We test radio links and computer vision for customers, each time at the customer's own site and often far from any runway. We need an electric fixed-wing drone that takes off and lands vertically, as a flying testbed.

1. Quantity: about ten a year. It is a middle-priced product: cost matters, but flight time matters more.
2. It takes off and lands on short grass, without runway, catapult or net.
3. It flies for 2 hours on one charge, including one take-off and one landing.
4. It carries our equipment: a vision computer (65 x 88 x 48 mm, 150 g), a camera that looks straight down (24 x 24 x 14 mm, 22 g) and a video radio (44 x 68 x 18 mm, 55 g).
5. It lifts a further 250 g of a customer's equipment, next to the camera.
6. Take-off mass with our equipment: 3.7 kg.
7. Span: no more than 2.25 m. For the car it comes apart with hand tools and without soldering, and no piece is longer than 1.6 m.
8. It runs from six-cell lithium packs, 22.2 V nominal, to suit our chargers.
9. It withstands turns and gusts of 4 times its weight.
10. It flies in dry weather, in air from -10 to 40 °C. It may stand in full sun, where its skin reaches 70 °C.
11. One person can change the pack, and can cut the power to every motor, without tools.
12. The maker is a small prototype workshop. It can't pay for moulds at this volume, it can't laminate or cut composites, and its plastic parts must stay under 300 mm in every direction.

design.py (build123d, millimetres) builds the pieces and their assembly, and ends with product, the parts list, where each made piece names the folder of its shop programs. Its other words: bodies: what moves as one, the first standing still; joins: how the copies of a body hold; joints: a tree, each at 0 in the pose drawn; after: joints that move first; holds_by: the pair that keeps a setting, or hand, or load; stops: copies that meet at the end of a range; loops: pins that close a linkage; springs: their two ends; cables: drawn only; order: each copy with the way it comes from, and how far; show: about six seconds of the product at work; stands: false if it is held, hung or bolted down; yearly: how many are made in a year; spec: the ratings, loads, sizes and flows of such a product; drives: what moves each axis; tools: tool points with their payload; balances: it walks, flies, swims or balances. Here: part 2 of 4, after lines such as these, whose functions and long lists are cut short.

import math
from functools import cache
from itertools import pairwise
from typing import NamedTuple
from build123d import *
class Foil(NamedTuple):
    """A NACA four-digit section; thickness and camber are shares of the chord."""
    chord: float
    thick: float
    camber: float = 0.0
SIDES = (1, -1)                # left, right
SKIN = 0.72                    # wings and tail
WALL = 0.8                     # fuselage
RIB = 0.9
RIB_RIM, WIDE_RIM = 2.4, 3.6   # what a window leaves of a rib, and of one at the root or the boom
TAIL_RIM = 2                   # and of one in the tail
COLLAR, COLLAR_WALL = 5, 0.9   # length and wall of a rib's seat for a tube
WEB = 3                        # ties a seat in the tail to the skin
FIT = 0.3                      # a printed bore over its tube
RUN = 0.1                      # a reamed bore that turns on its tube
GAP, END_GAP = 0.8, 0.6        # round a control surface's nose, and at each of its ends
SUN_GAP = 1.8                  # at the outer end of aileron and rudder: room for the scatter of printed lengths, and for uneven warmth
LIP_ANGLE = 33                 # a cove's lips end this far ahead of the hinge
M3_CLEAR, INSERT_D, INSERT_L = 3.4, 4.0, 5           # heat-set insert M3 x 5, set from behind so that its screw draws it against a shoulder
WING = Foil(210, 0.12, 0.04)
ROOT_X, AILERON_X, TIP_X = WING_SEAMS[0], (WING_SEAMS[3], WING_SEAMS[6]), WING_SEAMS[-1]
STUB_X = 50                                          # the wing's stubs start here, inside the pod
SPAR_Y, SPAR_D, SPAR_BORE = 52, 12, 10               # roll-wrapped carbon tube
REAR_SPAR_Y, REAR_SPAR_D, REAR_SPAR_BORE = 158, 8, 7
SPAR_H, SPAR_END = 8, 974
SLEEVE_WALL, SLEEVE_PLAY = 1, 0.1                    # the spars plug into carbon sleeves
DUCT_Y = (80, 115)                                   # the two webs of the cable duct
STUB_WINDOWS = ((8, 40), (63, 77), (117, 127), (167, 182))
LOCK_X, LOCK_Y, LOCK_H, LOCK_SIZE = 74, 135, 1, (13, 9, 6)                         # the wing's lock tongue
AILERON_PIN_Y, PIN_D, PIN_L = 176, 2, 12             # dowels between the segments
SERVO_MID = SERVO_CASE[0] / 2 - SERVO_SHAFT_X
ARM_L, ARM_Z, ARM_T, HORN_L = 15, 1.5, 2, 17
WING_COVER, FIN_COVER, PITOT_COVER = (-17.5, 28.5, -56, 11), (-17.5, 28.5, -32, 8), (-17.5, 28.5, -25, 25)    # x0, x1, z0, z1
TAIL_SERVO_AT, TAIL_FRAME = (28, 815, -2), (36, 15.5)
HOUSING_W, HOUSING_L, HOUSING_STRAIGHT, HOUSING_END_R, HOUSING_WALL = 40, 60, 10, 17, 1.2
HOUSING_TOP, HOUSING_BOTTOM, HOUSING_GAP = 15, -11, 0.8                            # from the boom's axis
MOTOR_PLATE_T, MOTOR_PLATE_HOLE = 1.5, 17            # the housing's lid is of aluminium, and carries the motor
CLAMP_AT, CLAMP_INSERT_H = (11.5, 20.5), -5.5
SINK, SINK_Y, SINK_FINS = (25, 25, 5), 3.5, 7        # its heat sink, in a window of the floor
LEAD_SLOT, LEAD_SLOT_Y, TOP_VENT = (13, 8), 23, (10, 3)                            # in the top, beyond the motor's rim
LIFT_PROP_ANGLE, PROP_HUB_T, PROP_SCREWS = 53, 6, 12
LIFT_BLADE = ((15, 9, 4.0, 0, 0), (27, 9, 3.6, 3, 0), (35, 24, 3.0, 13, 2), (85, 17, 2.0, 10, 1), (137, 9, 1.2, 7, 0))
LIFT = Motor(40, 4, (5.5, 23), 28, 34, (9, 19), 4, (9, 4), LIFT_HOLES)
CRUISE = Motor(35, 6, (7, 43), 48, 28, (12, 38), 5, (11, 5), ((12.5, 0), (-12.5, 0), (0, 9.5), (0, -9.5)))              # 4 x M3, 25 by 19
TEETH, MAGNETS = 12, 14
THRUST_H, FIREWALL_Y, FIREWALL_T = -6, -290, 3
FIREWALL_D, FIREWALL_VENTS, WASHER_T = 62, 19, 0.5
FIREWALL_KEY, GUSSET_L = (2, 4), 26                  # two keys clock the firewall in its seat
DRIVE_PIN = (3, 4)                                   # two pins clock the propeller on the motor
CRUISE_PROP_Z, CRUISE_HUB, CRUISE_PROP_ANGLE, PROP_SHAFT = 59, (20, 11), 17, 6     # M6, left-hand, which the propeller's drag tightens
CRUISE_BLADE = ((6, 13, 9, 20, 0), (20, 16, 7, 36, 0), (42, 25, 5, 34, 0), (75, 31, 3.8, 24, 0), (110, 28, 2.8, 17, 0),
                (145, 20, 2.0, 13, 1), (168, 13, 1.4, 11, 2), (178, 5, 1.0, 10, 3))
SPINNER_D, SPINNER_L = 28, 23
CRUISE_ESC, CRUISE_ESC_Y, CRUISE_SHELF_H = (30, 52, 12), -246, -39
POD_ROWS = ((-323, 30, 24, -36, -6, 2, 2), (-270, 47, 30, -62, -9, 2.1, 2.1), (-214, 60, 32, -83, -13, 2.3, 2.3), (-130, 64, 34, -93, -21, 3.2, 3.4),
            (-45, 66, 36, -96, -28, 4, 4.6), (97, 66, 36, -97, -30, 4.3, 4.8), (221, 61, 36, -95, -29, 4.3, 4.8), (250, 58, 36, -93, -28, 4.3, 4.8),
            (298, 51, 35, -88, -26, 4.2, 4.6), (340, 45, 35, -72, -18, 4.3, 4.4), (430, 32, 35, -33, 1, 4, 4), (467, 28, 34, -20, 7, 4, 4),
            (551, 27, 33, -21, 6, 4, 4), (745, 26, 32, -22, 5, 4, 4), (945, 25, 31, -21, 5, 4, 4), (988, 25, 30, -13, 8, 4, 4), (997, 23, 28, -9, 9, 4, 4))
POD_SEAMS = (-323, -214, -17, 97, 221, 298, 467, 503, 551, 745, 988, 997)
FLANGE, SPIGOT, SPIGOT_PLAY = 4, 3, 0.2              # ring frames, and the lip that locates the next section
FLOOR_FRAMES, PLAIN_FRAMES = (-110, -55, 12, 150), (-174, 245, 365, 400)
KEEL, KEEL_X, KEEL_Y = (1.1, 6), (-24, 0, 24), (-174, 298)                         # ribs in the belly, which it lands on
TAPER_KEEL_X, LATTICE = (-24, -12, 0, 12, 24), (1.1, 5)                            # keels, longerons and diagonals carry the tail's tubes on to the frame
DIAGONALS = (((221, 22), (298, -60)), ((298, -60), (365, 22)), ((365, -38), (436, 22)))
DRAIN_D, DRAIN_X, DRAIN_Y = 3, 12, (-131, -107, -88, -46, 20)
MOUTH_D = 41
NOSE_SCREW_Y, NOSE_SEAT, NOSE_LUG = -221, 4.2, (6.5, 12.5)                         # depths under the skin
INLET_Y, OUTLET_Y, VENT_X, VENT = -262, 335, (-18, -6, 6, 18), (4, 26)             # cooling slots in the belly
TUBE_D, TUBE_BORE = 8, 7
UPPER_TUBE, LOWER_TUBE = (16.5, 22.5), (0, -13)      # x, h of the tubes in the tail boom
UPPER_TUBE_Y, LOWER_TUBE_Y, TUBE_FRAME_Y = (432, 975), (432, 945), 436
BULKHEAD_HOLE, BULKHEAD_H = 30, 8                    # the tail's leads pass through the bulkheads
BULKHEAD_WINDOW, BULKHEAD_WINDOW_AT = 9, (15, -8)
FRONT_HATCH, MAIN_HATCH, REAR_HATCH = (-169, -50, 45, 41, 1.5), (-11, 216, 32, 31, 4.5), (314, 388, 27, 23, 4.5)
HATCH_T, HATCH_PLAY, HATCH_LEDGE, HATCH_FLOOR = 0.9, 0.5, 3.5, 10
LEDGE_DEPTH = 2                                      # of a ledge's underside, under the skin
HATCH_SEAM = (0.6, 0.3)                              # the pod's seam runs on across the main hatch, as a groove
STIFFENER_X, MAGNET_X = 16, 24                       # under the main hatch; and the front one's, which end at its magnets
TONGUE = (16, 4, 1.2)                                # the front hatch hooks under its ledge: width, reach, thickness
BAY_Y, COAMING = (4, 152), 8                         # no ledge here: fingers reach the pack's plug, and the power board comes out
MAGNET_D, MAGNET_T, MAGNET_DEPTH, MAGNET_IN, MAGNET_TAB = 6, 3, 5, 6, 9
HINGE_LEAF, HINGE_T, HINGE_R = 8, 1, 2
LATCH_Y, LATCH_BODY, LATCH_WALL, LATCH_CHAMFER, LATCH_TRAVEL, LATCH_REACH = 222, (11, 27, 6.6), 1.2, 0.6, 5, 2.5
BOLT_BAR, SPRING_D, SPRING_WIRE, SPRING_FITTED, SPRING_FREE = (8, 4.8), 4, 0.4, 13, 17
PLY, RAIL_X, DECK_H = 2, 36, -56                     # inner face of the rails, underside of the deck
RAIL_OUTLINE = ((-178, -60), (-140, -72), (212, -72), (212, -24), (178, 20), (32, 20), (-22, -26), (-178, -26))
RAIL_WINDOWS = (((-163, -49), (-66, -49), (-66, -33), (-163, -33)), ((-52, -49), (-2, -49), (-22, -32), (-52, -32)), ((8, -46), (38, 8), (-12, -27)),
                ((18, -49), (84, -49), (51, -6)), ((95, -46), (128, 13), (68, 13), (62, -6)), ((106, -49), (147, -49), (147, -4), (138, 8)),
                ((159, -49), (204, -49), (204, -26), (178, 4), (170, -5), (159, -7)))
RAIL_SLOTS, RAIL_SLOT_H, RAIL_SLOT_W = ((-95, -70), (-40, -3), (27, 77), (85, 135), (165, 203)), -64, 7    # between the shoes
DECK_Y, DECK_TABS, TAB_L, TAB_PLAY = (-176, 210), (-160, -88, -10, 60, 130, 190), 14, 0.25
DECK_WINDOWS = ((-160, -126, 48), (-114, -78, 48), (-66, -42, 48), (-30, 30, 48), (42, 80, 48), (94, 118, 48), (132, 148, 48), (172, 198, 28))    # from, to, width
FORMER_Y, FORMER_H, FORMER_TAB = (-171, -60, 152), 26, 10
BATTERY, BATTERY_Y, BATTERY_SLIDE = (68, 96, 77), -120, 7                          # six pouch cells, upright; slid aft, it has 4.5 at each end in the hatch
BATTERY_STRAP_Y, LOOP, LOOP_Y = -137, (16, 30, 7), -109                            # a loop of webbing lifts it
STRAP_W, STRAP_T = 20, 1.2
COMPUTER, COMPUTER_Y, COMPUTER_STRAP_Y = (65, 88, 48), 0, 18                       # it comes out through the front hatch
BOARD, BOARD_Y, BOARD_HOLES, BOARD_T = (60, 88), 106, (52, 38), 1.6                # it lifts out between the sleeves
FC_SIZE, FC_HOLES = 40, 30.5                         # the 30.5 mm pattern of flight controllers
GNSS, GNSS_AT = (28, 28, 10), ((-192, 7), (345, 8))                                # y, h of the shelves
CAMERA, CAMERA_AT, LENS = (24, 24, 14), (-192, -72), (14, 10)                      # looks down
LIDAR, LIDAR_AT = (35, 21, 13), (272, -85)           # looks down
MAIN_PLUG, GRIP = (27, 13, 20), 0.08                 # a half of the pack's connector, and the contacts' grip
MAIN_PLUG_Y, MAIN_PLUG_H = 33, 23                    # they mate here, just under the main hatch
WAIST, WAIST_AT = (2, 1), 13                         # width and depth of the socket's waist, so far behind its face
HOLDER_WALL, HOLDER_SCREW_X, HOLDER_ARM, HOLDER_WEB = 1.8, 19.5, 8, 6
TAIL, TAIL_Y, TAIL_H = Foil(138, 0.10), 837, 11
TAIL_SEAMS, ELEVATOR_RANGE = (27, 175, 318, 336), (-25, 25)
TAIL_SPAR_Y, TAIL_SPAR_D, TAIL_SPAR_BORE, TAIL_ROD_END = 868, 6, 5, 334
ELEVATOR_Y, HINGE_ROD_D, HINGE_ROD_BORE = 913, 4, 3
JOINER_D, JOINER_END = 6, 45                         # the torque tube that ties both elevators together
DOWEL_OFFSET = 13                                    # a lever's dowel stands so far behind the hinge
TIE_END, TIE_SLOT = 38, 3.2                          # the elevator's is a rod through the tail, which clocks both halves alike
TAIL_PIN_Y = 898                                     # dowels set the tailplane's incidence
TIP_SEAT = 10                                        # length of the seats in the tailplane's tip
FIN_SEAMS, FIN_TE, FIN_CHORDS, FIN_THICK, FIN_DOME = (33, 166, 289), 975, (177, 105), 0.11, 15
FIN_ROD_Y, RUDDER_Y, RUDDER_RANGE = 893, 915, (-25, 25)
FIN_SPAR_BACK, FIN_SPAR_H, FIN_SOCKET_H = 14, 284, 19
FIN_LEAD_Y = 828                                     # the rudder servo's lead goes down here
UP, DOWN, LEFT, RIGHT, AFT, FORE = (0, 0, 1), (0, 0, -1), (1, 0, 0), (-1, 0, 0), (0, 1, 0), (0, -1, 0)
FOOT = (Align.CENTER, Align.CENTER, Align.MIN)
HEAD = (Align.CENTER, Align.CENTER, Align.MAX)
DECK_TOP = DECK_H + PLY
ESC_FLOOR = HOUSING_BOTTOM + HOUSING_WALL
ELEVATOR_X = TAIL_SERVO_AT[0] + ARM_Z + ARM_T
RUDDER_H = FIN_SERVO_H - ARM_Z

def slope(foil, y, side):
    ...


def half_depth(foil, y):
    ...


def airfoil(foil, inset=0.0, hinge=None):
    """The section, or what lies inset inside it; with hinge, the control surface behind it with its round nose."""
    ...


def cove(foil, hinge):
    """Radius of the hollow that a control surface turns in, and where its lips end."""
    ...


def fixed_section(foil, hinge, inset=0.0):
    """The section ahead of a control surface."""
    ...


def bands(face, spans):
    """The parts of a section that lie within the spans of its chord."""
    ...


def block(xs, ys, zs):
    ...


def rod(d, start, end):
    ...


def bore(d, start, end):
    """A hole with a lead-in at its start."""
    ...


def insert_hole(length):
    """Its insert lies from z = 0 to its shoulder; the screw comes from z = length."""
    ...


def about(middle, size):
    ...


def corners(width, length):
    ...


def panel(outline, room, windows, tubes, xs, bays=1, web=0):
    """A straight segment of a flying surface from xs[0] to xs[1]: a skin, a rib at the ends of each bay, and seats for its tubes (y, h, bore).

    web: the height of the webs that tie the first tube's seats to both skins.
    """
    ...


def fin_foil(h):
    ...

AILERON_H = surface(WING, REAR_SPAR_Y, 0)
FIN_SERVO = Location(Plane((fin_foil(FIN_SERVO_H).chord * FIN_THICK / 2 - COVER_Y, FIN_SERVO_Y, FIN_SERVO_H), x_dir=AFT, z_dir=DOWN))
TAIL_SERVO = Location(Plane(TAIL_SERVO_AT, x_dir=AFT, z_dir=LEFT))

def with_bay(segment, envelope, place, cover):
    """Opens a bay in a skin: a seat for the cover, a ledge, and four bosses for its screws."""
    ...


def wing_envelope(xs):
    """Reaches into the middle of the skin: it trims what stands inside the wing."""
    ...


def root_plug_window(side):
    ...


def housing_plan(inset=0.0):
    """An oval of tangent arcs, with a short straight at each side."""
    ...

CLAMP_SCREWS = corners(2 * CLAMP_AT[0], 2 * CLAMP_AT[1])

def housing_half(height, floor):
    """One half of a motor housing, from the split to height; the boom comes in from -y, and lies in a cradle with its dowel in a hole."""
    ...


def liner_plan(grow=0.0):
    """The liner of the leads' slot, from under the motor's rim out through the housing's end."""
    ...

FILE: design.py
def make_motor_plate():
    """The motor's four screws clamp metal only. The housing's four, which are in view, hold the plate down; it spreads their 1.3 kN over the rim and the bosses, at 4 MPa."""
    with BuildPart() as plate:
        with BuildSketch():
            add(housing_plan())
            add(liner_plan(FIT / 2), mode=Mode.SUBTRACT)
            Circle(MOTOR_PLATE_HOLE / 2, mode=Mode.SUBTRACT)
            with Locations(*CLAMP_SCREWS, *LIFT.holes):
                Circle(M3_CLEAR / 2, mode=Mode.SUBTRACT)
            with Locations((0, -LEAD_SLOT_Y - 2)):
                SlotOverall(*TOP_VENT, mode=Mode.SUBTRACT)
        extrude(amount=MOTOR_PLATE_T)
    return plate.part


def make_housing_bottom():
    """The two screws beyond the boom's end seat on pads; the other two draw the open split onto the boom."""
    with BuildPart() as bottom:
        add(housing_half(HOUSING_BOTTOM, HOUSING_WALL))
        add([rod(6.4, (x, y, -HOUSING_GAP / 2), (x, y, HOUSING_GAP / 2)) for x, y in CLAMP_SCREWS if y > 0])
        add(block(about(0, SINK[0] + FIT), about(SINK_Y, SINK[1] + FIT), (HOUSING_BOTTOM, ESC_FLOOR + 0.2)), mode=Mode.SUBTRACT)
        with BuildSketch(Plane.XY.offset(HOUSING_BOTTOM)):                              # the air leaves here
            with Locations((0, LEAD_SLOT_Y)):
                RectangleRounded(*LEAD_SLOT, 2.5)
        extrude(amount=HOUSING_WALL, mode=Mode.SUBTRACT)
        add([Pos(x, y, CLAMP_INSERT_H - INSERT_L) * insert_hole(-HOUSING_BOTTOM) for x, y in CLAMP_SCREWS], mode=Mode.SUBTRACT)
    return bottom.part


def make_heat_sink():
    """Its face lies on z = 0; the fins hang in the rotor's wash, and run with the airstream."""
    with BuildPart() as sink:
        Box(SINK[0], SINK[1], 1, align=HEAD)
        with GridLocations((SINK[0] - 0.8) / (SINK_FINS - 1), 1, SINK_FINS, 1):
            Box(0.8, SINK[1], SINK[2], align=HEAD)
    return sink.part


# ======================================================================== motors and propellers (bought)

def motor_base(motor):
    """The mounting disc with the tube that carries stator and bearings."""
    outer, width = motor.bearing
    top = motor.stack[1] + 1
    with BuildPart() as base:
        Cylinder(motor.d / 2 - 1, motor.base, align=FOOT)
        Cylinder(outer / 2 + 1.5, top, align=FOOT)
        Cylinder(outer / 2 - 0.8, top, align=FOOT, mode=Mode.SUBTRACT)
        add([rod(outer, (0, 0, 0), (0, 0, 1.5 + width)), rod(outer, (0, 0, top), (0, 0, top - width))], mode=Mode.SUBTRACT)
        add([rod(3, (x, y, 0), (x, y, motor.base)) for x, y in motor.holes], mode=Mode.SUBTRACT)
    return base.part


def motor_stator(motor):
    hub, (z0, z1) = motor.bearing[0] / 2 + 1.5, motor.stack
    coil = motor.stator_d / 2 - hub - 4
    with BuildPart() as stator:
        with BuildSketch(Plane.XY.offset(z0)):
            Circle(motor.stator_d / 2)
            Circle(motor.stator_d / 2 - 1, mode=Mode.SUBTRACT)
            with PolarLocations(motor.stator_d / 2, TEETH, start_angle=180 / TEETH):
                Rectangle(4, 1.6, mode=Mode.SUBTRACT)
            with PolarLocations((motor.stator_d / 2 + hub) / 2, TEETH):
                Rectangle(motor.stator_d / 2 - hub - 1, 2)
            Circle(hub + 1.5)
            Circle(hub, mode=Mode.SUBTRACT)
        extrude(amount=z1 - z0)
        with Locations((0, 0, (z0 + z1) / 2)):
            with PolarLocations(hub + 2.5 + coil / 2, TEETH):
                Box(coil, 4, z1 - z0 + 4)
    return stator.part


def motor_bearing(motor):
    outer, width = motor.bearing
    with BuildPart() as bearing:
        Cylinder(outer / 2, width, align=FOOT)
        Cylinder(motor.shaft / 2 + 0.02, width, align=FOOT, mode=Mode.SUBTRACT)
    return bearing.part


def motor_ring(motor):
    with BuildPart() as ring:
        with BuildSketch(Plane.XY.offset(motor.ring[0])):
            Circle(motor.d / 2)
            Circle(motor.d / 2 - 1, mode=Mode.SUBTRACT)
        extrude(amount=motor.ring[1] - motor.ring[0])
        with Locations((0, 0, sum(motor.stack) / 2)):
            with PolarLocations(motor.stator_d / 2 + 0.3, MAGNETS):
                Box((motor.d - motor.stator_d) / 2 - 0.9, 5, motor.stack[1] - motor.stack[0] + 1, align=(Align.MIN, Align.CENTER, Align.CENTER))
    return ring.part


def motor_bell(motor):
    """The vented cap with the shaft, and the circlip under the lower bearing."""
    outer, z = motor.d / 2, motor.ring[1]
    with BuildPart() as bell:
        with BuildSketch(Plane.XZ):
            Polygon((0, 0.3), (3.3, 0.3), (3.3, 1.4), (motor.shaft / 2, 1.4), (motor.shaft / 2, motor.stack[1] + 1.1), (3.3, motor.stack[1] + 1.1), (3.3, z), (9, z), (9, z + 1.5),
                    (outer - 1.5, z + 1), (outer - 1.5, z), (outer, z), (outer, z + 2), (outer - 7, motor.cap), (0, motor.cap), align=None)
        revolve(axis=Axis.Z)
        with Locations((0, 0, z + 0.5)):
            with PolarLocations(outer - 6, 6, start_angle=30):
                Cylinder(2.8, 8, align=FOOT, mode=Mode.SUBTRACT)
    return bell.part


def make_lift_bell():
    with BuildPart() as bell:
        add(motor_bell(LIFT))
        add(rod(LIFT.shaft, (0, 0, LIFT.cap), (0, 0, LIFT.cap + 3)))
        add([rod(3, (x, 0, LIFT.cap), (x, 0, LIFT.ring[1])) for x in about(0, PROP_SCREWS)], mode=Mode.SUBTRACT)
    return bell.part


def make_cruise_bell():
    with BuildPart() as bell:
        add(motor_bell(CRUISE))
        add([rod(16, (0, 0, CRUISE.cap), (0, 0, CRUISE_PROP_Z)), rod(PROP_SHAFT, (0, 0, CRUISE_PROP_Z), (0, 0, CRUISE_PROP_Z + CRUISE_HUB[1] + 11))])
        add([rod(DRIVE_PIN[0], (x, 0, CRUISE_PROP_Z), (x, 0, CRUISE_PROP_Z + DRIVE_PIN[1])) for x in about(0, PROP_SCREWS)])
    return bell.part


def blade(rows, hand, z, ruled):
    """A blade along x; hand 1 turns anticlockwise about z."""
    sections = []
    for radius, chord, thick, pitch, back in rows:
        plane = Plane((radius, -hand * back, z), x_dir=AFT, z_dir=LEFT)
        sections.append((Location(plane) * Rot(0, 0, hand * pitch + 90 * (1 + hand)) * Pos(-chord / 2, 0) * airfoil(Foil(chord, thick / chord))).outer_wire())
    return Solid.make_loft(sections, ruled)


def lift_propeller(hand):
    """Two folding blades on a flat hub, drawn open and as one piece"""
    pivot = LIFT_BLADE[0][0] + 2
    with BuildPart() as propeller:
        with BuildSketch():
            Circle(12)
            SlotCenterToCenter(2 * pivot, 11)
        extrude(amount=PROP_HUB_T)
        chamfer(propeller.faces().sort_by(Axis.Z)[-1].edges(), 1)
        with PolarLocations(0, 2):
            add(blade(LIFT_BLADE, hand, PROP_HUB_T / 2, True))
        add([rod(5.5, (x, 0, -1), (x, 0, PROP_HUB_T + 2)) for x in (pivot, -pivot)])
        add([rod(d, (x, 0, 0), (x, 0, PROP_HUB_T)) for x, d in ((0, LIFT.shaft + 0.05), (PROP_SCREWS / 2, 3.2), (-PROP_SCREWS / 2, 3.2))], mode=Mode.SUBTRACT)
    return propeller.part


def make_cruise_propeller():
    with BuildPart() as propeller:
        Cylinder(CRUISE_HUB[0] / 2, CRUISE_HUB[1], align=FOOT)
        with PolarLocations(0, 2):
            add(blade(CRUISE_BLADE, -1, CRUISE_HUB[1] / 2, False))
        Cylinder(PROP_SHAFT / 2 + 0.05, CRUISE_HUB[1], align=FOOT, mode=Mode.SUBTRACT)
        add([rod(DRIVE_PIN[0] + 0.1, (x, 0, -1), (x, 0, CRUISE_HUB[1] + 1)) for x in about(0, PROP_SCREWS)], mode=Mode.SUBTRACT)
    return propeller.part


def make_spinner():
    with BuildPart() as spinner:
        with BuildSketch(Plane.XZ):
            with BuildLine():
                Polyline((0, SPINNER_L), (0, 14), (PROP_SHAFT / 2, 14), (PROP_SHAFT / 2, 0), (SPINNER_D / 2, 0))
                RadiusArc((SPINNER_D / 2, 0), (0, SPINNER_L), -45)
            make_face()
        revolve(axis=Axis.Z)
        add(rod(2.5, (-SPINNER_D, 0, 17), (SPINNER_D, 0, 17)), mode=Mode.SUBTRACT)    # for the tommy bar
    return spinner.part


# ======================================================================== fuselage

@cache
def pod_row(y):
    """The fuselage's sizes at y, on curves that pass through its rows and never overshoot them."""
    rates = [[(v - u) / (b[0] - a[0]) for u, v in zip(a[1:], b[1:])] for a, b in pairwise(POD_ROWS)]
    slopes = [rates[0], *([2 * p * q / (p + q) if p * q > 0 else 0 for p, q in zip(a, b)] for a, b in pairwise(rates)), rates[-1]]
    k = min(max(sum(row[0] <= y for row in POD_ROWS) - 1, 0), len(rates) - 1)
    step = POD_ROWS[k + 1][0] - POD_ROWS[k][0]
    t = (y - POD_ROWS[k][0]) / step
    return [(1 + 2 * t) * (1 - t) ** 2 * a + t * (1 - t) ** 2 * step * p + t * t * (3 - 2 * t) * b + t * t * (t - 1) * step * q
            for a, b, p, q in zip(POD_ROWS[k][1:], POD_ROWS[k + 1][1:], slopes[k], slopes[k + 1])]


def pod_top(y):
    return pod_row(y)[1]


def pod_point(y, angle, inset=0.0):
    """A point of the skin at an angle from the left widest line, or inset inside it."""
    def on_skin(y, angle):
        half, top, bottom, mid, above, below = pod_row(y)
        c, s = math.cos(angle), math.sin(angle)
        high, power = (top - mid, above) if s >= 0 else (mid - bottom, below)
        reach = (abs(c) ** power + abs(s) ** power) ** (-1 / power)
        return Vector(half * reach * c, 0, mid + high * reach * s)

    along = (on_skin(y, angle + 0.001) - on_skin(y, angle - 0.001)).normalized()
    out = Vector(along.Z, 0, -along.X)
    lean = (on_skin(y + 0.5, angle) - on_skin(y - 0.5, angle)).dot(out) if inset < FLANGE / 2 + 0.5 else 0
    return on_skin(y, angle) + Vector(0, y, 0) - out * (inset * math.hypot(1, lean))


@cache
def pod_section(y, inset=0.0):
    halves = []
    for start, way in ((0, 1), (math.pi, -1)):
        points = [pod_point(y, start + k * math.pi / 16, inset) for k in range(17)]
        ends = [Vector(0, 0, way * (points[1] - points[0]).length), Vector(0, 0, -way * (points[1] - points[0]).length)]
        halves.append(Edge.make_spline(points, ends, parameters=list(range(17)), scale=False))
    return Face(Wire(halves))


@cache
def skin(ys, inset=0.0):
    count = max(round((ys[1] - ys[0]) / 22), 2)
    return Solid.make_loft([pod_section(ys[0] + (ys[1] - ys[0]) * k / count, inset).outer_wire() for k in range(count + 1)])


def inside(ys, solid):
    """Trims a boss or a shelf to the middle of the wall."""
    return solid & skin(ys, WALL / 2)


def slab(y0, y1, h=(-150, 100)):
    return block((-100, 100), (y0, y1), h)


def opening(y, inset, y0, y1):
    return Solid.extrude(Pos(0, y0 - y, 0) * pod_section(y, inset), (0, y1 - y0, 0))


def hatch_prism(hatch, grow=0.0):
    y0, y1, front, rear, radius = hatch
    with BuildPart() as prism:
        with BuildSketch(Plane.XY.offset(HATCH_FLOOR)) as plan:
            Polygon((-front - grow, y0 - grow), (front + grow, y0 - grow), (rear + grow, y1 + grow), (-rear - grow, y1 + grow), align=None)
            fillet(plan.vertices(), max(radius + grow, 1))
        extrude(amount=40)
    return prism.part


POD_SPANS = list(pairwise(POD_SEAMS))


def belly(x, y):
    half, _, bottom, mid, _, below = pod_row(y)
    return mid - (mid - bottom) * (1 - abs(x / half) ** below) ** (1 / below)


def roof(x, y):
    half, top, _, mid, above, _ = pod_row(y)
    return mid + (top - mid) * (1 - abs(x / half) ** above) ** (1 / above)


def keel(x, y0, y1):
    """A rib that stands in the belly's wall; its ends slope down, clear of the spigots."""
    def line(start, end, height):
        return [(y, belly(x, y) + height) for y in (start + (end - start) * k / 8 for k in range(9))]

    foot, crest = line(y0, y1, WALL / 2), line(y1 - 2 * KEEL[1], y0 + 2 * KEEL[1], WALL + KEEL[1])
    with BuildPart() as rib:
        with BuildSketch(Plane.YZ.offset(x)):
            with BuildLine():
                Spline(*foot)
                Polyline(foot[-1], (y1, foot[-1][1] + 2), crest[0])
                Spline(*crest)
                Polyline(crest[-1], (y0, foot[0][1] + 2), foot[0])
            make_face()
        extrude(amount=KEEL[0] / 2, both=True)
    return rib.part


def shell(ys, spigot=False, hatch=None):
    """A section of the fuselage: the wall, a ring frame at each end and between them, and the seat of its hatch."""
    y0, y1 = ys
    frames = [y0, *(y for y in sorted(FLOOR_FRAMES + PLAIN_FRAMES) if y0 < y < y1), y1 - RIB]
    rails = min(h for _, h in RAIL_OUTLINE)
    with BuildPart() as room:
        add(skin(ys, WALL))
        add([slab(y - (y == y0), y + RIB + (y == frames[-1])) for y in frames], mode=Mode.SUBTRACT)
    with BuildPart() as section:
        add(skin(ys))
        add(room.part, mode=Mode.SUBTRACT)
        for y in frames:
            hole = opening(y1, FLANGE + SPIGOT_PLAY + RIB, y - 0.5, y1) if spigot and y == frames[-1] else opening(min(y + RIB, y1) if y > y0 else y0, FLANGE, y - 0.5, y + RIB + 0.5)
            add(hole - slab(y - 2, y + 3, (-150, rails)) if y in FLOOR_FRAMES else hole, mode=Mode.SUBTRACT)
            if y in FLOOR_FRAMES:                    # a floor beam, with two shoes in which the rails are glued
                add(inside(ys, slab(y - 3, y + 4, (rails - 1, rails))))
                for side in SIDES:
                    lug = side * (RAIL_X + PLY + FIT)
                    add(block((side * (RAIL_X - 1), lug + side), about(y, 26), (rails - 1, rails)))
                    add(block((lug, lug + side), about(y, 26), (rails, rails + 3)))
                add([rod(9, (x, y - 1, rails - 8), (x, y + 2, rails - 8)) for x in (-16, 0, 16)], mode=Mode.SUBTRACT)
        if y0 < KEEL_Y[1] and y1 > KEEL_Y[0]:
            add([keel(x, max(y0, KEEL_Y[0]) + RIB / 2, y1 - RIB / 2) for x in KEEL_X])
        for y in DRAIN_Y:
            if y0 < y < y1:
                add([rod(DRAIN_D, (x, y, -110), (x, y, belly(x, y) + 2)) for x in about(0, 2 * DRAIN_X)], mode=Mode.SUBTRACT)
        if spigot:
            add(opening(y1, FLANGE + SPIGOT_PLAY, y1, y1 + SPIGOT) - opening(y1, FLANGE + SPIGOT_PLAY + RIB, y1, y1 + SPIGOT))
        if hatch:
            add(inside(ys, hatch_prism(hatch, 2)) - skin(ys, LEDGE_DEPTH))
            if hatch is MAIN_HATCH:                  # a coaming stiffens the rim where it has no ledge
                add(inside(ys, hatch_prism(hatch, 2) & slab(BAY_Y[0] - 4, BAY_Y[1] + 4, (pod_top(BAY_Y[0]) - COAMING, 50))))
            if y1 < hatch[1]:                        # the spigot gives way to the next section's coaming
                add(hatch_prism(hatch, 2 + FIT) & slab(y1, y1 + SPIGOT + 1), mode=Mode.SUBTRACT)
            add((hatch_prism(hatch, HATCH_PLAY) & slab(y0, y1)) - skin(ys, HATCH_T + 0.05), mode=Mode.SUBTRACT)
            add(hatch_prism(hatch, -HATCH_LEDGE), mode=Mode.SUBTRACT)
        if hatch is MAIN_HATCH:
            add(hatch_prism(hatch, HATCH_PLAY) & slab(*BAY_Y), mode=Mode.SUBTRACT)
    return section.part


def vents(y):
    with BuildPart() as slots:
        with BuildSketch(Plane.XY.offset(pod_row(y)[2] - 15)):
            with Locations(*[(x, y) for x in VENT_X]):
                SlotOverall(VENT[1], VENT[0], rotation=90)
        extrude(amount=27)
    return slots.part


def nose_screw(k, depth):
    """The place of a screw round the nose cone's rim, at a depth under the skin; z points outward."""
    angle = k * math.pi / 2
    out = Vector(math.cos(angle), 0, math.sin(angle))
    point = pod_point(POD_SEAMS[1], angle) - out * depth
    return Location(Plane((point.X, NOSE_SCREW_Y, point.Z), x_dir=AFT, z_dir=out))


NOSE_MOTOR = Location(Plane((0, FIREWALL_Y, THRUST_H), x_dir=LEFT, z_dir=FORE))


def make_nose_cone():
    ys = POD_SPANS[0]
    front = FIREWALL_Y - 2
    with BuildPart() as nose:
        add(shell(ys))
        add(inside(ys, slab(ys[0], ys[0] + 1.6)))
        add(rod(MOUTH_D, (0, ys[0], THRUST_H), (0, ys[0] + 2, THRUST_H)), mode=Mode.SUBTRACT)
        add(inside(ys, slab(front, FIREWALL_Y)))                                        # the firewall's seat, with a rim and four gussets
        add(inside(ys, rod(FIREWALL_D + 3, (0, FIREWALL_Y, THRUST_H), (0, FIREWALL_Y + FIREWALL_T, THRUST_H))))
        with BuildPart(mode=Mode.PRIVATE) as gussets:
            with BuildSketch(Plane.XZ):
                Polygon((FIREWALL_D / 2, 0), (FIREWALL_D / 2, -FIREWALL_T), (FIREWALL_D / 2 + GUSSET_L, -GUSSET_L), (FIREWALL_D / 2 + GUSSET_L, 0), align=None)
            gusset = extrude(amount=0.6, both=True, mode=Mode.PRIVATE)
            with PolarLocations(0, 4):
                add(gusset)
        add(inside(ys, NOSE_MOTOR * gussets.part))
        add([rod(FIREWALL_D - 10, (0, front - 1, THRUST_H), (0, FIREWALL_Y, THRUST_H)),
             rod(FIREWALL_D + FIT, (0, FIREWALL_Y + FIREWALL_T + 1, THRUST_H), (0, FIREWALL_Y, THRUST_H))], mode=Mode.SUBTRACT)
        add([block(about(x, 2 * FIREWALL_KEY[0] - FIT), (FIREWALL_Y, FIREWALL_Y + FIREWALL_T), about(THRUST_H, FIREWALL_KEY[1] - FIT)) for x in about(0, FIREWALL_D)])
        add(inside(ys, slab(CRUISE_ESC_Y - 15, CRUISE_ESC_Y + 15, (CRUISE_SHELF_H - 1.2, CRUISE_SHELF_H))))
        for k in range(4):
            add(inside(ys, nose_screw(k, NOSE_LUG[0]) * block((-5, ys[1] - NOSE_SCREW_Y), (-5, 5), (0, 10))))
            add([nose_screw(k, NOSE_SEAT) * rod(d, (0, 0, z), (0, 0, 8)) for d, z in ((6.2, 0), (M3_CLEAR, -5))], mode=Mode.SUBTRACT)
        add([keel((a + b) / 2, *about(INLET_Y, VENT[1] + 2 * KEEL[1])) for a, b in pairwise(VENT_X)])    # a rib on each bar between the slots
        add(vents(INLET_Y), mode=Mode.SUBTRACT)
    return nose.part


def make_firewall():
    with BuildPart() as firewall:
        with BuildSketch():
            Circle(FIREWALL_D / 2)
            Circle(5, mode=Mode.SUBTRACT)
            with PolarLocations(FIREWALL_D / 2, 2):
                Rectangle(2 * FIREWALL_KEY[0], FIREWALL_KEY[1], mode=Mode.SUBTRACT)
            with Locations(*CRUISE.holes):
                Circle(M3_CLEAR / 2, mode=Mode.SUBTRACT)
            with PolarLocations(FIREWALL_VENTS, 4, start_angle=45):                     # cooling air and the motor's leads
                Circle(6, mode=Mode.SUBTRACT)
        extrude(amount=-FIREWALL_T)
    return firewall.part


def magnet_places(hatch):
    """Where a hatch's magnets meet those of the pod, at its rear edge; the pack's plug passes between the front hatch's two."""
    y = hatch[1] - MAGNET_IN
    return [(x, y, roof(x, y) - MAGNET_DEPTH) for x in (about(0, 2 * MAGNET_X) if hatch is FRONT_HATCH else (0,))]

def with_magnet_tabs(section, hatch):
    with BuildPart() as part:
        add(section)
        for x, y, h in magnet_places(hatch):
            add(block(about(x, MAGNET_TAB), (y - MAGNET_TAB / 2, y + MAGNET_IN + 1.5), (h - MAGNET_T - 1, h)))
            add(block(about(x, MAGNET_TAB), (y + MAGNET_TAB / 2 + FIT, y + MAGNET_IN + 1.5), (h, h + MAGNET_DEPTH - 1.5)))
            add([rod(MAGNET_D + FIT, (x, y, h), (x, y, h - MAGNET_T)), block(about(x, MAGNET_TAB + 2 * FIT), about(y, MAGNET_TAB + 2 * FIT), (h, h + MAGNET_DEPTH))], mode=Mode.SUBTRACT)
    return part.part


def with_well(section, ys, size, place, window):
    """A well in the belly for a sensor that looks down through its window."""
    y, h = place
    with BuildPart() as part:
        add(section)
        add(inside(ys, block(about(0, size[0] + 2.4), about(y, size[1] + 2.4), (-120, h + 4))))
        add([block(about(0, size[0] + 0.4), about(y, size[1] + 0.4), (h, h + 5)), block(about(0, window[0]), about(y, window[1]), (-120, h))], mode=Mode.SUBTRACT)
    return part.part


def gnss_shelf(ys, k):
    y, h = GNSS_AT[k]
    return inside(ys, slab(y - 10, y + 10, (h - 1.2, h)))


def make_pod_front():
    ys = POD_SPANS[1]
    with BuildPart() as pod:
        add(with_well(with_magnet_tabs(shell(ys, True, FRONT_HATCH), FRONT_HATCH), ys, CAMERA, CAMERA_AT, (CAMERA[0] - 2, CAMERA[1] - 2)))
        add(gnss_shelf(ys, 0))
        for k in range(4):                           # lugs for the nose cone's screws
            lug = nose_screw(k, NOSE_LUG[1])
            add(lug * block((-4.5, ys[0] - NOSE_SCREW_Y + 3), (-4.5, 4.5), (0, NOSE_LUG[1] - NOSE_LUG[0])))
            add(inside(ys, lug * block((ys[0] - NOSE_SCREW_Y, ys[0] - NOSE_SCREW_Y + 3), (-4.5, 4.5), (0, 20))))
            add(lug * insert_hole(NOSE_LUG[1] - NOSE_LUG[0]), mode=Mode.SUBTRACT)
    return pod.part


SLEEVES = ((SPAR_Y, SPAR_H, SPAR_D + 2 * SLEEVE_WALL), (REAR_SPAR_Y, AILERON_H, REAR_SPAR_D + 2 * SLEEVE_WALL))


def with_wing_stubs(ys):
    """A section under the wing, with the roots that the wings butt against."""
    y0, y1 = ys
    with BuildPart() as stub:
        extrude(Plane.YZ.offset(STUB_X) * bands(airfoil(WING), (ys,)), ROOT_X - STUB_X, dir=LEFT)
        extrude(Plane.YZ.offset(STUB_X) * bands(airfoil(WING, WALL), ((y0 + RIB, y1 - RIB),)), ROOT_X - STUB_X - 1.5, dir=LEFT, mode=Mode.SUBTRACT)
        add([rod(d + 2.8, (STUB_X, y, h), (ROOT_X, y, h)) for y, h, d in SLEEVES if y0 < y < y1])
        add(block((ROOT_X - 6, ROOT_X), (max(y0, DUCT_Y[0]), min(y1, DUCT_Y[1])), (-8, 25)) & wing_envelope((STUB_X, ROOT_X)))
        if y0 < LOCK_Y < y1:
            add(block((LOCK_X - 6, ROOT_X), about(LOCK_Y, LOCK_SIZE[1] + 3), (-8, LOCK_H + LOCK_SIZE[2] + 1.5)) & wing_envelope((STUB_X, ROOT_X)))
            add([block((LOCK_X - 6, ROOT_X), about(LOCK_Y, LOCK_SIZE[1] + 2 * FIT), (LOCK_H, LOCK_H + LOCK_SIZE[2] + 2 * FIT)),
                 rod(M3_CLEAR, (LOCK_X, LOCK_Y, -8), (LOCK_X, LOCK_Y, LOCK_H)), rod(6.2, (LOCK_X, LOCK_Y, -8), (LOCK_X, LOCK_Y, LOCK_H - 2))], mode=Mode.SUBTRACT)
        extrude(Plane.YZ.offset(ROOT_X - 2) * bands(airfoil(WING, WIDE_RIM), STUB_WINDOWS), 2, dir=LEFT, mode=Mode.SUBTRACT)
        mirror(about=Plane.YZ)
        add(skin(ys, WALL / 2), mode=Mode.SUBTRACT)
    with BuildPart() as pod:
        add(shell(ys, True, MAIN_HATCH))
        add(stub.part)
        add([bore(d + FIT, (side * ROOT_X, y, h), (0, y, h)) for y, h, d in SLEEVES if y0 < y < y1 for side in SIDES], mode=Mode.SUBTRACT)
        add([root_plug_window(side) for side in SIDES], mode=Mode.SUBTRACT)
    return pod.part


def make_pod_wing_front():
    return with_wing_stubs(POD_SPANS[2])


def make_pod_wing_rear():
    return with_wing_stubs(POD_SPANS[3])


def lattice(ys):
    """Ribs inside both side walls: a longeron in line with the upper tail tubes, and diagonals down to the belly."""
    thick, deep = LATTICE
    y0, y1 = ys[0] + RIB / 2, min(ys[1], TUBE_FRAME_Y + RIB) - RIB / 2
    with BuildPart() as ribs:
        with BuildSketch(Plane.YZ):
            for start, end in (((DIAGONALS[0][0][0], UPPER_TUBE[1]), (TUBE_FRAME_Y, UPPER_TUBE[1])), *DIAGONALS):
                SlotCenterPoint((Vector(start) + Vector(end)) / 2, end, thick)
        extrude(amount=ROOT_X, both=True)
        add(slab(y0, y1), mode=Mode.INTERSECT)
        add(skin(ys, WALL / 2), mode=Mode.INTERSECT)
        add([skin(ys, WALL + deep), opening(ys[0], FLANGE, ys[0], ys[0] + SPIGOT + 1)], mode=Mode.SUBTRACT)
    return ribs.solids()


def make_pod_rear():
    ys = POD_SPANS[4]
    with BuildPart() as pod:
        add(with_well(shell(ys, True), ys, LIDAR, LIDAR_AT, (LIDAR[0] - 5, LIDAR[1] - 5)))
        add(lattice(ys))
    return pod.part


BOOM_TUBES = ((UPPER_TUBE[0], UPPER_TUBE[1]), (-UPPER_TUBE[0], UPPER_TUBE[1]), LOWER_TUBE)


def with_tube_seats(section, ys, stations, tubes=BOOM_TUBES):
    """Seats for the three tubes of the tail boom; each starts at a station, where a bulkhead and a web tie it to the wall."""
    with BuildPart() as part:
        add(section)
        for y in stations:
            y0, y1 = (ys[1] - RIB, ys[1]) if y + COLLAR == ys[1] else (y, y + RIB)
            holes = ((BULKHEAD_HOLE, 0, BULKHEAD_H), *((BULKHEAD_WINDOW, side * BULKHEAD_WINDOW_AT[0], BULKHEAD_WINDOW_AT[1]) for side in SIDES))
            add(inside(ys, slab(y0, y1) - [rod(d, (x, y0, h), (x, y1, h)) for d, x, h in holes]))
            for x, h in tubes:
                web = Location(Plane((x, y, h), x_dir=(x, 0, h - pod_row(y)[3]), z_dir=AFT)) * block((0, 25), about(0, WEB), (0, COLLAR))
                add(inside(ys, rod(TUBE_D + FIT + 2 * COLLAR_WALL, (x, y, h), (x, y + COLLAR, h)).fuse(web)))
                add(rod(TUBE_D + FIT, (x, y - 0.5, h), (x, y + COLLAR + 0.5, h)), mode=Mode.SUBTRACT)
    return part.part


def make_pod_taper():
    """Full elevator puts 35 N on the tail and 3 MPa into the belly, which on its five keels buckles at 8 MPa when it is hot from the sun."""
    ys = POD_SPANS[5]
    with BuildPart() as pod:
        add(with_tube_seats(with_magnet_tabs(shell(ys, False, REAR_HATCH), REAR_HATCH), ys, (TUBE_FRAME_Y, ys[1] - COLLAR)))
        add([keel(x, ys[0] + RIB / 2, TUBE_FRAME_Y + RIB / 2) for x in TAPER_KEEL_X])
        add(lattice(ys))
        add([rod(TUBE_D + FIT, (x, UPPER_TUBE_Y[0] - 1, h), (x, TUBE_FRAME_Y + 1, h)) for x, h in BOOM_TUBES], mode=Mode.SUBTRACT)
        add(gnss_shelf(ys, 1))
        add(vents(OUTLET_Y), mode=Mode.SUBTRACT)
    return pod.part


def boom_section(ys):
    return with_tube_seats(shell(ys), ys, (ys[0], ys[1] - COLLAR))


def make_tail_boom_collar():
    return boom_section(POD_SPANS[6])


def make_tail_boom_short():
    return boom_section(POD_SPANS[7])


def make_tail_boom_long():
    return boom_section(POD_SPANS[8])


def fin_plane(h):
    return Plane((0, FIN_TE - fin_foil(h).chord, h), x_dir=AFT, z_dir=UP)


def fin_spar(h):
    """A point on the tube that runs behind the fin's leading edge."""
    return 0, FIN_TE - fin_foil(h).chord + FIN_SPAR_BACK, h


def make_tail_section():
    ys = POD_SPANS[9]
    root, half = FIN_SEAMS[0], TAIL_SEAMS[0]
    with BuildPart() as pads:                        # flat seats for the fin and the tailplane
        flare = Foil(FIN_CHORDS[0] + 9, FIN_THICK + 0.03)
        loft([Pos(0, -8, 0) * (Pos(0, 0, -4) * fin_plane(root)).location * airfoil(flare), fin_plane(root) * airfoil(fin_foil(root))])
        extrude(Plane((-half, TAIL_Y, TAIL_H), x_dir=AFT, z_dir=LEFT) * fixed_section(TAIL, ELEVATOR_Y - TAIL_Y), 2 * half, dir=LEFT)
        add(skin(ys, WALL / 2), mode=Mode.SUBTRACT)
    with BuildPart() as sockets:
        add(rod(TAIL_SPAR_D + 2.1, (-half, TAIL_SPAR_Y, TAIL_H), (half, TAIL_SPAR_Y, TAIL_H)))
        add([rod(d + 3, (side * 20, y, TAIL_H), (side * half, y, TAIL_H)) for y, d in ((ELEVATOR_Y, JOINER_D), (TAIL_PIN_Y, PIN_D)) for side in SIDES])
        add([rod(HINGE_ROD_D + 2.4, (0, y, FIN_SOCKET_H - 1), (0, y, root)) for y in (FIN_ROD_Y, RUDDER_Y)])
        add(rod(TAIL_SPAR_D + 2.4, fin_spar(FIN_SOCKET_H - 1), fin_spar(root + 2)))
    with BuildPart() as tail:
        upper = with_tube_seats(shell(ys, True), ys, (ys[0], TAIL_SPAR_Y + 8, LOWER_TUBE_Y[1] - 2 * COLLAR))
        add(with_tube_seats(upper, ys, (UPPER_TUBE_Y[1] - 2 * COLLAR,), BOOM_TUBES[:2]))
        add([pads.part, inside(ys, sockets.part)])
        add(bore(TAIL_SPAR_D + FIT, (half, TAIL_SPAR_Y, TAIL_H), (-half, TAIL_SPAR_Y, TAIL_H)), mode=Mode.SUBTRACT)
        add([rod(d, (-half, y, TAIL_H), (half, y, TAIL_H)) for y, d in ((ELEVATOR_Y, JOINER_D + RUN), (TAIL_PIN_Y, PIN_D + FIT))], mode=Mode.SUBTRACT)
        with BuildSketch(Plane.YZ):                  # the elevator's tie swings in these slots
            with BuildLine() as swing:
                CenterArc((ELEVATOR_Y, TAIL_H), DOWEL_OFFSET, ELEVATOR_RANGE[0], ELEVATOR_RANGE[1] - ELEVATOR_RANGE[0])
            SlotArc(swing.edge(), TIE_SLOT)
        extrude(amount=half, both=True, mode=Mode.SUBTRACT)
        add([bore(HINGE_ROD_D + FIT, (0, y, root), (0, y, FIN_SOCKET_H)) for y in (FIN_ROD_Y, RUDDER_Y)], mode=Mode.SUBTRACT)
        add([rod(TAIL_SPAR_D + FIT, fin_spar(FIN_SOCKET_H), fin_spar(root + 3)), rod(7, (0, FIN_LEAD_Y, root), (0, FIN_LEAD_Y, root - 6))], mode=Mode.SUBTRACT)
        land = TAIL_SERVO * block(about(SERVO_MID, TAIL_FRAME[0] + 3), about(0, TAIL_FRAME[1] + 3), (-4, -1))
        add(land)
        add(TAIL_SERVO * block(about(SERVO_MID, TAIL_FRAME[0] + 0.3), about(0, TAIL_FRAME[1] + 0.3), (-8, 2)), mode=Mode.SUBTRACT)
    return tail.part


def make_tail_cap():
    ys = POD_SPANS[10]
    with BuildPart() as cap:
        add(skin(ys))
        add([skin(ys, WALL) & slab(ys[0] + RIB, ys[1] - RIB), opening(ys[0], FLANGE, ys[0], ys[0] + RIB)], mode=Mode.SUBTRACT)
    return cap.part


def hatch_span(hatch):
    return hatch[0] - 3, hatch[1] + 3


def hatch_panel(hatch, stiffener_x=None):
    ys = hatch_span(hatch)
    with BuildPart() as lid:
        add(skin(ys) & hatch_prism(hatch))
        add(skin(ys, HATCH_T), mode=Mode.SUBTRACT)
        if stiffener_x:                              # two stiffeners under it
            add([inside(ys, block(about(x, RIB), (hatch[0] + 8, hatch[1] - 8), (roof(x, hatch[0]) - 4.5, 50))) for x in about(0, 2 * stiffener_x)])
        if hatch is not MAIN_HATCH:
            for x, y, h in magnet_places(hatch):
                add(inside(ys, rod(MAGNET_D + 2.2, (x, y, h + 0.1), (x, y, 50))))
                add([rod(MAGNET_D + FIT, (x, y, h), (x, y, h + 0.1 + MAGNET_T)),
                     block(about(x, MAGNET_TAB), about(y, MAGNET_TAB + 2), (HATCH_FLOOR, h + 0.1))], mode=Mode.SUBTRACT)
        add(rod(9, (hatch[3], hatch[1] - 14, HATCH_FLOOR), (hatch[3], hatch[1] - 14, 50)).mirror(Plane.YZ), mode=Mode.SUBTRACT)    # finger notch
    return lid.part


def make_front_hatch():
    """Its tongue hooks under the front ledge and leaves with it, so that nothing there stands in the pack's way."""
    width, reach, thick = TONGUE
    edge = FRONT_HATCH[0] + HATCH_LEDGE
    under = roof(width / 2, edge) - LEDGE_DEPTH - FIT
    root, tip, back = edge + HATCH_PLAY + FIT, edge - reach, edge + reach
    with BuildPart() as tongue:
        with BuildSketch(Plane.YZ):
            Polygon((tip, under - 0.8 - thick), (back - 1, under - 0.8 - thick), (back, under), (back, 50), (root, 50), (root, under), (edge, under), (tip, under - 0.8), align=None)
        extrude(amount=width / 2, both=True)
    with BuildPart() as lid:
        add(hatch_panel(FRONT_HATCH, MAGNET_X))
        add(inside(hatch_span(FRONT_HATCH), tongue.part))
    return lid.part


def make_main_hatch():
    ys, seam = hatch_span(MAIN_HATCH), POD_SEAMS[3]
    with BuildPart() as lid:
        add(hatch_panel(MAIN_HATCH, STIFFENER_X))
        add(inside(ys, hatch_prism(MAIN_HATCH) & slab(*about(seam, 3), (pod_top(seam) - 2, 50))))
        add(slab(*about(seam, HATCH_SEAM[0]), (HATCH_FLOOR, 50)) - skin(ys, HATCH_SEAM[1]), mode=Mode.SUBTRACT)
    return lid.part


def make_rear_hatch():
    return hatch_panel(REAR_HATCH)


def hinge_place(hatch, x=0):
    return Pos(x, hatch[0] - HATCH_PLAY / 2, pod_top(hatch[0]) + HINGE_R + 0.05)


def hinge_leaf(length, side):
    """A leaf of a moulded hinge on the x axis: -1 is the fixed one, with the pin; 1 goes on the hatch."""
    knuckle = length / 3
    spans = [about(0, knuckle - 0.2)] if side > 0 else [(-length / 2, -knuckle / 2), (knuckle / 2, length / 2)]
    with BuildPart() as leaf:
        add(block(about(0, length), (side * (HINGE_R + 0.3), side * HINGE_LEAF), (-HINGE_R, HINGE_T - HINGE_R)))
        for a, b in spans:
            add([rod(2 * HINGE_R - 0.2, (a, 0, 0), (b, 0, 0)), block((a, b), (side * 0.6, side * HINGE_LEAF), (-HINGE_R, HINGE_T - HINGE_R))])
        if side > 0:
            add(rod(1.6, (-length, 0, 0), (length, 0, 0)), mode=Mode.SUBTRACT)
        else:
            add(rod(1.5, (-length / 2, 0, 0), (length / 2, 0, 0)))
    return leaf.part


LATCH = Pos(0, LATCH_Y, pod_top(LATCH_Y))
BOLT_YS = (MAIN_HATCH[1] - LATCH_REACH - LATCH_Y, LATCH_BODY[1] - LATCH_WALL - SPRING_FITTED)
KNOB_YS = (3, 7)


def make_latch_body():
    """A hood that guides the bolt; the ends of its slot stop the bolt's knob."""
    with BuildPart() as body:
        add(block(about(0, LATCH_BODY[0]), (0, LATCH_BODY[1]), (0, LATCH_BODY[2])))
        chamfer(body.faces().sort_by(Axis.Z)[-1].edges(), LATCH_CHAMFER)
        add(block(about(0, BOLT_BAR[0] + 0.5), (0, LATCH_BODY[1] - LATCH_WALL), (0, BOLT_BAR[1] + 0.5)), mode=Mode.SUBTRACT)
        add(block(about(0, 4.5), (KNOB_YS[0], KNOB_YS[1] + LATCH_TRAVEL), (0, LATCH_BODY[2])), mode=Mode.SUBTRACT)
    return body.part


def make_latch_bolt():
    """Its sloping nose lets the closing hatch push it back."""
    y0, y1 = BOLT_YS
    with BuildPart() as bolt:
        with BuildSketch(Plane.YZ):
            Polygon((y0, 0.15), (y1, 0.15), (y1, 0.15 + BOLT_BAR[1]), (y0 + LATCH_REACH + 0.5, 0.15 + BOLT_BAR[1]), (y0, 1), align=None)
        extrude(amount=BOLT_BAR[0] / 2, both=True)
        add(block(about(0, 4), KNOB_YS, (1, LATCH_BODY[2] + 3)))
        add(rod(SPRING_D - 2 * SPRING_WIRE - 0.4, (0, y1, LATCH_BODY[2] / 2 - 0.7), (0, y1 + 4, LATCH_BODY[2] / 2 - 0.7)))
    return bolt.part


def make_latch_spring():
    """The coil is drawn as its envelope"""
    with BuildPart() as spring:
        Cylinder(SPRING_D / 2, SPRING_FITTED, align=FOOT)
        Cylinder(SPRING_D / 2 - SPRING_WIRE, SPRING_FITTED, align=FOOT, mode=Mode.SUBTRACT)
    return spring.part


# ======================================================================== tail

TAIL_HINGE = ELEVATOR_Y - TAIL_Y
TAIL_SPANS = list(pairwise(TAIL_SEAMS))
ELEVATOR_SPANS = [(ELEVATOR_X, TAIL_SEAMS[1]), (TAIL_SEAMS[1], TAIL_SEAMS[2] - END_GAP)]
TAIL_WINDOWS = ((7, 24), (38, 57))
TAIL_TUBE_SEATS = ((TAIL_SPAR_Y - TAIL_Y, 0, TAIL_SPAR_D + FIT), (TAIL_PIN_Y - TAIL_Y, 0, PIN_D + FIT))


def tailplane_segment(xs):
    y = TAIL_SPAR_Y - TAIL_Y
    windows = bands(airfoil(TAIL, TAIL_RIM), TAIL_WINDOWS)
    return panel(fixed_section(TAIL, TAIL_HINGE), fixed_section(TAIL, TAIL_HINGE, SKIN), windows, TAIL_TUBE_SEATS, xs, 1, 2 * half_depth(TAIL, y) - SKIN)


def make_tailplane_inner():
    return tailplane_segment(TAIL_SPANS[0])


def make_tailplane_outer():
    return tailplane_segment(TAIL_SPANS[1])


def elevator_segment(xs):
    tubes = ((TAIL_HINGE, 0, HINGE_ROD_D + FIT), (TAIL_HINGE + DOWEL_OFFSET, 0, PIN_D + FIT))
    windows = bands(airfoil(TAIL, 1.8), ((TAIL_HINGE + 4.5, TAIL_HINGE + DOWEL_OFFSET - 3.5), (TAIL_HINGE + DOWEL_OFFSET + 3.5, TAIL_HINGE + 38)))
    return panel(airfoil(TAIL, 0, TAIL_HINGE), airfoil(TAIL, SKIN, TAIL_HINGE), windows, tubes, xs)


def make_elevator_inner():
    """Its root has a socket for the torque tube, with a web to both skins."""
    start, end = (ELEVATOR_X, TAIL_HINGE, 0), (JOINER_END + 0.5, TAIL_HINGE, 0)
    with BuildPart() as elevator:
        add(elevator_segment(ELEVATOR_SPANS[0]))
        add(rod(JOINER_D + FIT + 2 * COLLAR_WALL, start, end))
        add(block((start[0], end[0]), about(TAIL_HINGE, WEB - 1), about(0, 2 * half_depth(TAIL, TAIL_HINGE) - SKIN)))
        add(bore(JOINER_D + FIT, start, end), mode=Mode.SUBTRACT)
    return elevator.part


def make_elevator_outer():
    return elevator_segment(ELEVATOR_SPANS[1])


def dome(foil, height, inset=0.0):
    """Closes a flying surface that ends at z = 0: arches across its chord, highest where it is thickest."""
    end = airfoil(foil, inset).bounding_box().max.X
    arches = []
    for k in range(12):
        y = inset + 0.4 + (end - inset - 0.4) * (1 - math.cos(k * math.pi / 22))
        half = max(half_depth(foil, y) - inset * math.hypot(1, slope(foil, y, 1)), 0.3)
        rise = max((half + inset) * height / half_depth(foil, 0.3 * foil.chord) - inset * 1.5, 0.3)
        points = [(y, half * math.cos(a * math.pi / 8), rise * math.sin(a * math.pi / 8)) for a in range(9)]
        arches.append(Wire([Edge.make_spline(points, parameters=list(range(9))), Edge.make_line(points[-1], points[0])]))
    return Solid.make_loft(arches)


def make_tailplane_tip():
    x0, x1 = TAIL_SPANS[2]
    tubes = (*((y, d) for y, _, d in TAIL_TUBE_SEATS), (TAIL_HINGE, HINGE_ROD_D + RUN))
    end = Plane.YZ.offset(x1 - 0.2).location
    with BuildPart() as tip:
        extrude(Plane.YZ.offset(x0) * airfoil(TAIL), x1 - x0, dir=LEFT)
        add(end * dome(TAIL, 7, 0.05))
        extrude(Plane.YZ.offset(x0 + RIB) * airfoil(TAIL, SKIN), x1 - x0 - 2 * RIB, dir=LEFT, mode=Mode.SUBTRACT)
        add(Pos(-1, 0, 0) * end * dome(TAIL, 7.6, 1.0), mode=Mode.SUBTRACT)
        add([rod(d + 2 * COLLAR_WALL, (x0, y, 0), (x0 + TIP_SEAT, y, 0)) for y, d in tubes])
        extrude(Plane.YZ.offset(x0) * bands(airfoil(TAIL, TAIL_RIM), TAIL_WINDOWS), RIB, dir=LEFT, mode=Mode.SUBTRACT)
        add([bore(d, (x0, y, 0), (x0 + TIP_SEAT, y, 0)) for y, d in tubes], mode=Mode.SUBTRACT)
    return tip.part


def fin_body(hs, inset=0.0, rudder=False):
    """The fin's whole section between two heights, or the rudder's."""
    def section(h):
        foil = fin_foil(h)
        return fin_plane(h) * airfoil(foil, inset, RUDDER_Y - FIN_TE + foil.chord if rudder else None)
    return Solid.make_loft([section(h).outer_wire() for h in hs], True)


def rudder_room(hs, grow=0.0):
    """All that lies in and behind the fin's cove."""
    sections = []
    for h in hs:
        foil = fin_foil(h)
        radius = cove(foil, RUDDER_Y - FIN_TE + foil.chord)[0]
        lips = radius * math.sin(math.radians(LIP_ANGLE)) + 2 * grow
        across = math.sqrt((radius + grow) ** 2 - lips ** 2)
        back = [(across, RUDDER_Y - lips, h), (20, RUDDER_Y - lips, h), (20, FIN_TE + 5, h), (-20, FIN_TE + 5, h), (-20, RUDDER_Y - lips, h), (-across, RUDDER_Y - lips, h)]
        sections.append(Wire([Edge.make_three_point_arc(back[-1], (0, RUDDER_Y - radius - grow, h), back[0]), *(Edge.make_line(a, b) for a, b in pairwise(back))]))
    return Solid.make_loft(sections, True)


def fin_segment(hs, cove_from):
    h0, h1 = hs
    bay = (h0 + RIB, h1 - RIB)
    with BuildPart() as room:
        add(fin_body(bay, SKIN + 0.04))
        add(rudder_room((cove_from - RIB, h1), SKIN + 0.04), mode=Mode.SUBTRACT)
    with BuildPart() as fin:
        add(fin_body(hs))
        add([rudder_room((cove_from, h1)), room.part], mode=Mode.SUBTRACT)
        seats = ((h0, h0 + COLLAR), (min(h1, FIN_SPAR_H) - COLLAR, h1))
        add([rod(TAIL_SPAR_D + FIT + 2 * COLLAR_WALL, fin_spar(a - 2), fin_spar(b + 2)) & fin_body((a, b), SKIN / 2) for a, b in seats])
        add([rod(HINGE_ROD_D + FIT + 2 * COLLAR_WALL, (0, FIN_ROD_Y, h), (0, FIN_ROD_Y, h + COLLAR)) for h in (h0, h1 - COLLAR)])
        for a, b in seats:                           # the nose is solid ahead of the spar's seat, and a web ties the rod's
            for ys in ((FIN_TE - FIN_CHORDS[0], fin_spar(b)[1] + WEB / 2), about(FIN_ROD_Y, WEB)):
                add(block((-15, 15), ys, (a, b)) & fin_body(hs, SKIN / 2))
        add([rod(TAIL_SPAR_D + FIT, fin_spar(h0 - 3), fin_spar(min(h1, FIN_SPAR_H) + 3)), rod(HINGE_ROD_D + FIT, (0, FIN_ROD_Y, h0), (0, FIN_ROD_Y, h1))], mode=Mode.SUBTRACT)
        for h in hs:
            if fin_spar(h)[1] + 16 < FIN_ROD_Y - 6:
                add(block((-4, 4), (fin_spar(h)[1] + 8, FIN_ROD_Y - 6), about(h, 2 * RIB + 0.2)), mode=Mode.SUBTRACT)
    return fin.part


def make_fin_lower():
    hs = FIN_SEAMS[:2]
    step = RUDDER_H - ARM_T - GAP / 2
    with BuildPart() as fin:
        add(with_bay(fin_segment(hs, step), fin_body(hs, SKIN / 2), FIN_SERVO, FIN_COVER))
        add(rod(HINGE_ROD_D + FIT + 2 * COLLAR_WALL, (0, RUDDER_Y, hs[0]), (0, RUDDER_Y, step)))
        add(rod(HINGE_ROD_D + FIT, (0, RUDDER_Y, hs[0]), (0, RUDDER_Y, step)), mode=Mode.SUBTRACT)
        add(block((-2.5, 2.5), (RUDDER_Y + 6, RUDDER_Y + 24), (hs[0], hs[0] + 2)), mode=Mode.SUBTRACT)    # lets the powder out
    return fin.part


def make_fin_upper():
    return fin_segment(FIN_SEAMS[1:], FIN_SEAMS[1] - 1)


def make_fin_cap():
    h = FIN_SEAMS[-1]
    place = fin_plane(h).location
    with BuildPart() as cap:
        add(place * dome(fin_foil(h), FIN_DOME))
        add(Pos(0, 0, RIB) * place * dome(fin_foil(h), FIN_DOME - 1.5, 1.0), mode=Mode.SUBTRACT)
        add([rod(HINGE_ROD_D + FIT + 2 * COLLAR_WALL, (0, y, h), (0, y, h + 7)) for y in (FIN_ROD_Y, RUDDER_Y)])
        add([bore(HINGE_ROD_D + FIT, (0, y, h), (0, y, h + 7)) for y in (FIN_ROD_Y, RUDDER_Y)], mode=Mode.SUBTRACT)
        add(rod(5, (0, (FIN_ROD_Y + RUDDER_Y) / 2, h), (0, (FIN_ROD_Y + RUDDER_Y) / 2, h + 2)), mode=Mode.SUBTRACT)    # lets the powder out
    return cap.part


RUDDER_SPANS = [(RUDDER_H, FIN_SEAMS[1]), (FIN_SEAMS[1], FIN_SEAMS[2] - SUN_GAP)]


def rudder_segment(hs):
    h0, h1 = hs
    tubes = ((RUDDER_Y, HINGE_ROD_D + RUN), (RUDDER_Y + DOWEL_OFFSET, PIN_D + FIT))
    with BuildPart() as rudder:
        add(fin_body(hs, 0, True))
        add(fin_body((h0 + RIB, h1 - RIB), SKIN + 0.02, True), mode=Mode.SUBTRACT)
        add([rod(d + 2 * COLLAR_WALL, (0, y, h), (0, y, h + COLLAR)) for y, d in tubes for h in (h0, h1 - COLLAR)])
        add([bore(d, (0, y, h), (0, y, (h0 + h1) / 2)) for y, d in tubes for h in hs], mode=Mode.SUBTRACT)
        add(block((-2, 2), (RUDDER_Y + DOWEL_OFFSET + 3.5, RUDDER_Y + DOWEL_OFFSET + 15), hs), mode=Mode.SUBTRACT)
    return rudder.part


def make_rudder_lower():
    return rudder_segment(RUDDER_SPANS[0])


def make_rudder_upper():
    return rudder_segment(RUDDER_SPANS[1])


# ======================================================================== frame and equipment

FORMER_TAB_H = DECK_TOP + FORMER_H / 2
BOARD_POSTS = [(x, BOARD_Y + y) for x, y in corners(*BOARD_HOLES)]
FC_POSTS = [(x, BOARD_Y + y) for x, y in corners(FC_HOLES, FC_HOLES)]


def make_rail():
    """A side of the frame, in the flat: it hangs on the spar sleeves and carries the deck."""
    with BuildPart() as rail:
        with BuildSketch() as flat:
            Polygon(*RAIL_OUTLINE, align=None)
            for window in RAIL_WINDOWS:
                Polygon(*window, align=None, mode=Mode.SUBTRACT)
            fillet(flat.vertices(), 3)
            for start, end in RAIL_SLOTS:
                with Locations(((start + end) / 2, RAIL_SLOT_H)):
                    SlotOverall(end - start, RAIL_SLOT_W, mode=Mode.SUBTRACT)
            for y, h, d in SLEEVES:
                with Locations((y, h)):
                    Circle((d + FIT) / 2, mode=Mode.SUBTRACT)
            with Locations(*[(y, DECK_H + PLY / 2) for y in DECK_TABS]):
                Rectangle(TAB_L + TAB_PLAY, PLY + TAB_PLAY, mode=Mode.SUBTRACT)
            with Locations(*[(y + PLY / 2, FORMER_TAB_H) for y in FORMER_Y]):
                Rectangle(PLY + TAB_PLAY, FORMER_TAB + TAB_PLAY, mode=Mode.SUBTRACT)
        extrude(amount=PLY)
    return rail.part


def make_deck():
    with BuildPart() as deck:
        with BuildSketch():
            with Locations((0, sum(DECK_Y) / 2)):
                Rectangle(2 * RAIL_X, DECK_Y[1] - DECK_Y[0])
            with Locations(*[(0, y) for y in DECK_TABS]):
                Rectangle(2 * (RAIL_X + PLY), TAB_L)
            for y, size in ((BATTERY_STRAP_Y, BATTERY), (COMPUTER_STRAP_Y, COMPUTER)):    # the straps pass here
                with Locations((RAIL_X, y), (-RAIL_X, y)):
                    Rectangle(2 * RAIL_X - size[0], STRAP_W + 2, mode=Mode.SUBTRACT)
            for y0, y1, width in DECK_WINDOWS:
                with Locations((0, (y0 + y1) / 2)):
                    RectangleRounded(width, y1 - y0, 6, mode=Mode.SUBTRACT)
            with Locations(*BOARD_POSTS):
                Circle(M3_CLEAR / 2, mode=Mode.SUBTRACT)
        extrude(amount=PLY)
    return deck.part


def make_former():
    with BuildPart() as former:
        with BuildSketch():
            Rectangle(2 * RAIL_X, FORMER_H)
            Rectangle(2 * (RAIL_X + PLY), FORMER_TAB)
            with Locations((-22, 0), (22, 0)):
                Circle(7, mode=Mode.SUBTRACT)
        extrude(amount=PLY)
    return former.part


SOCKET_FLOOR, SOCKET_TOP = about(MAIN_PLUG_H, MAIN_PLUG[1])
WAIST_Y = MAIN_PLUG_Y + WAIST_AT
HOLDER_SCREW_Y = SPAR_Y - SLEEVES[0][2] / 2 - HOLDER_ARM / 2
HOLDER_SCREWS = [(x, HOLDER_SCREW_Y) for x in about(0, 2 * HOLDER_SCREW_X)]
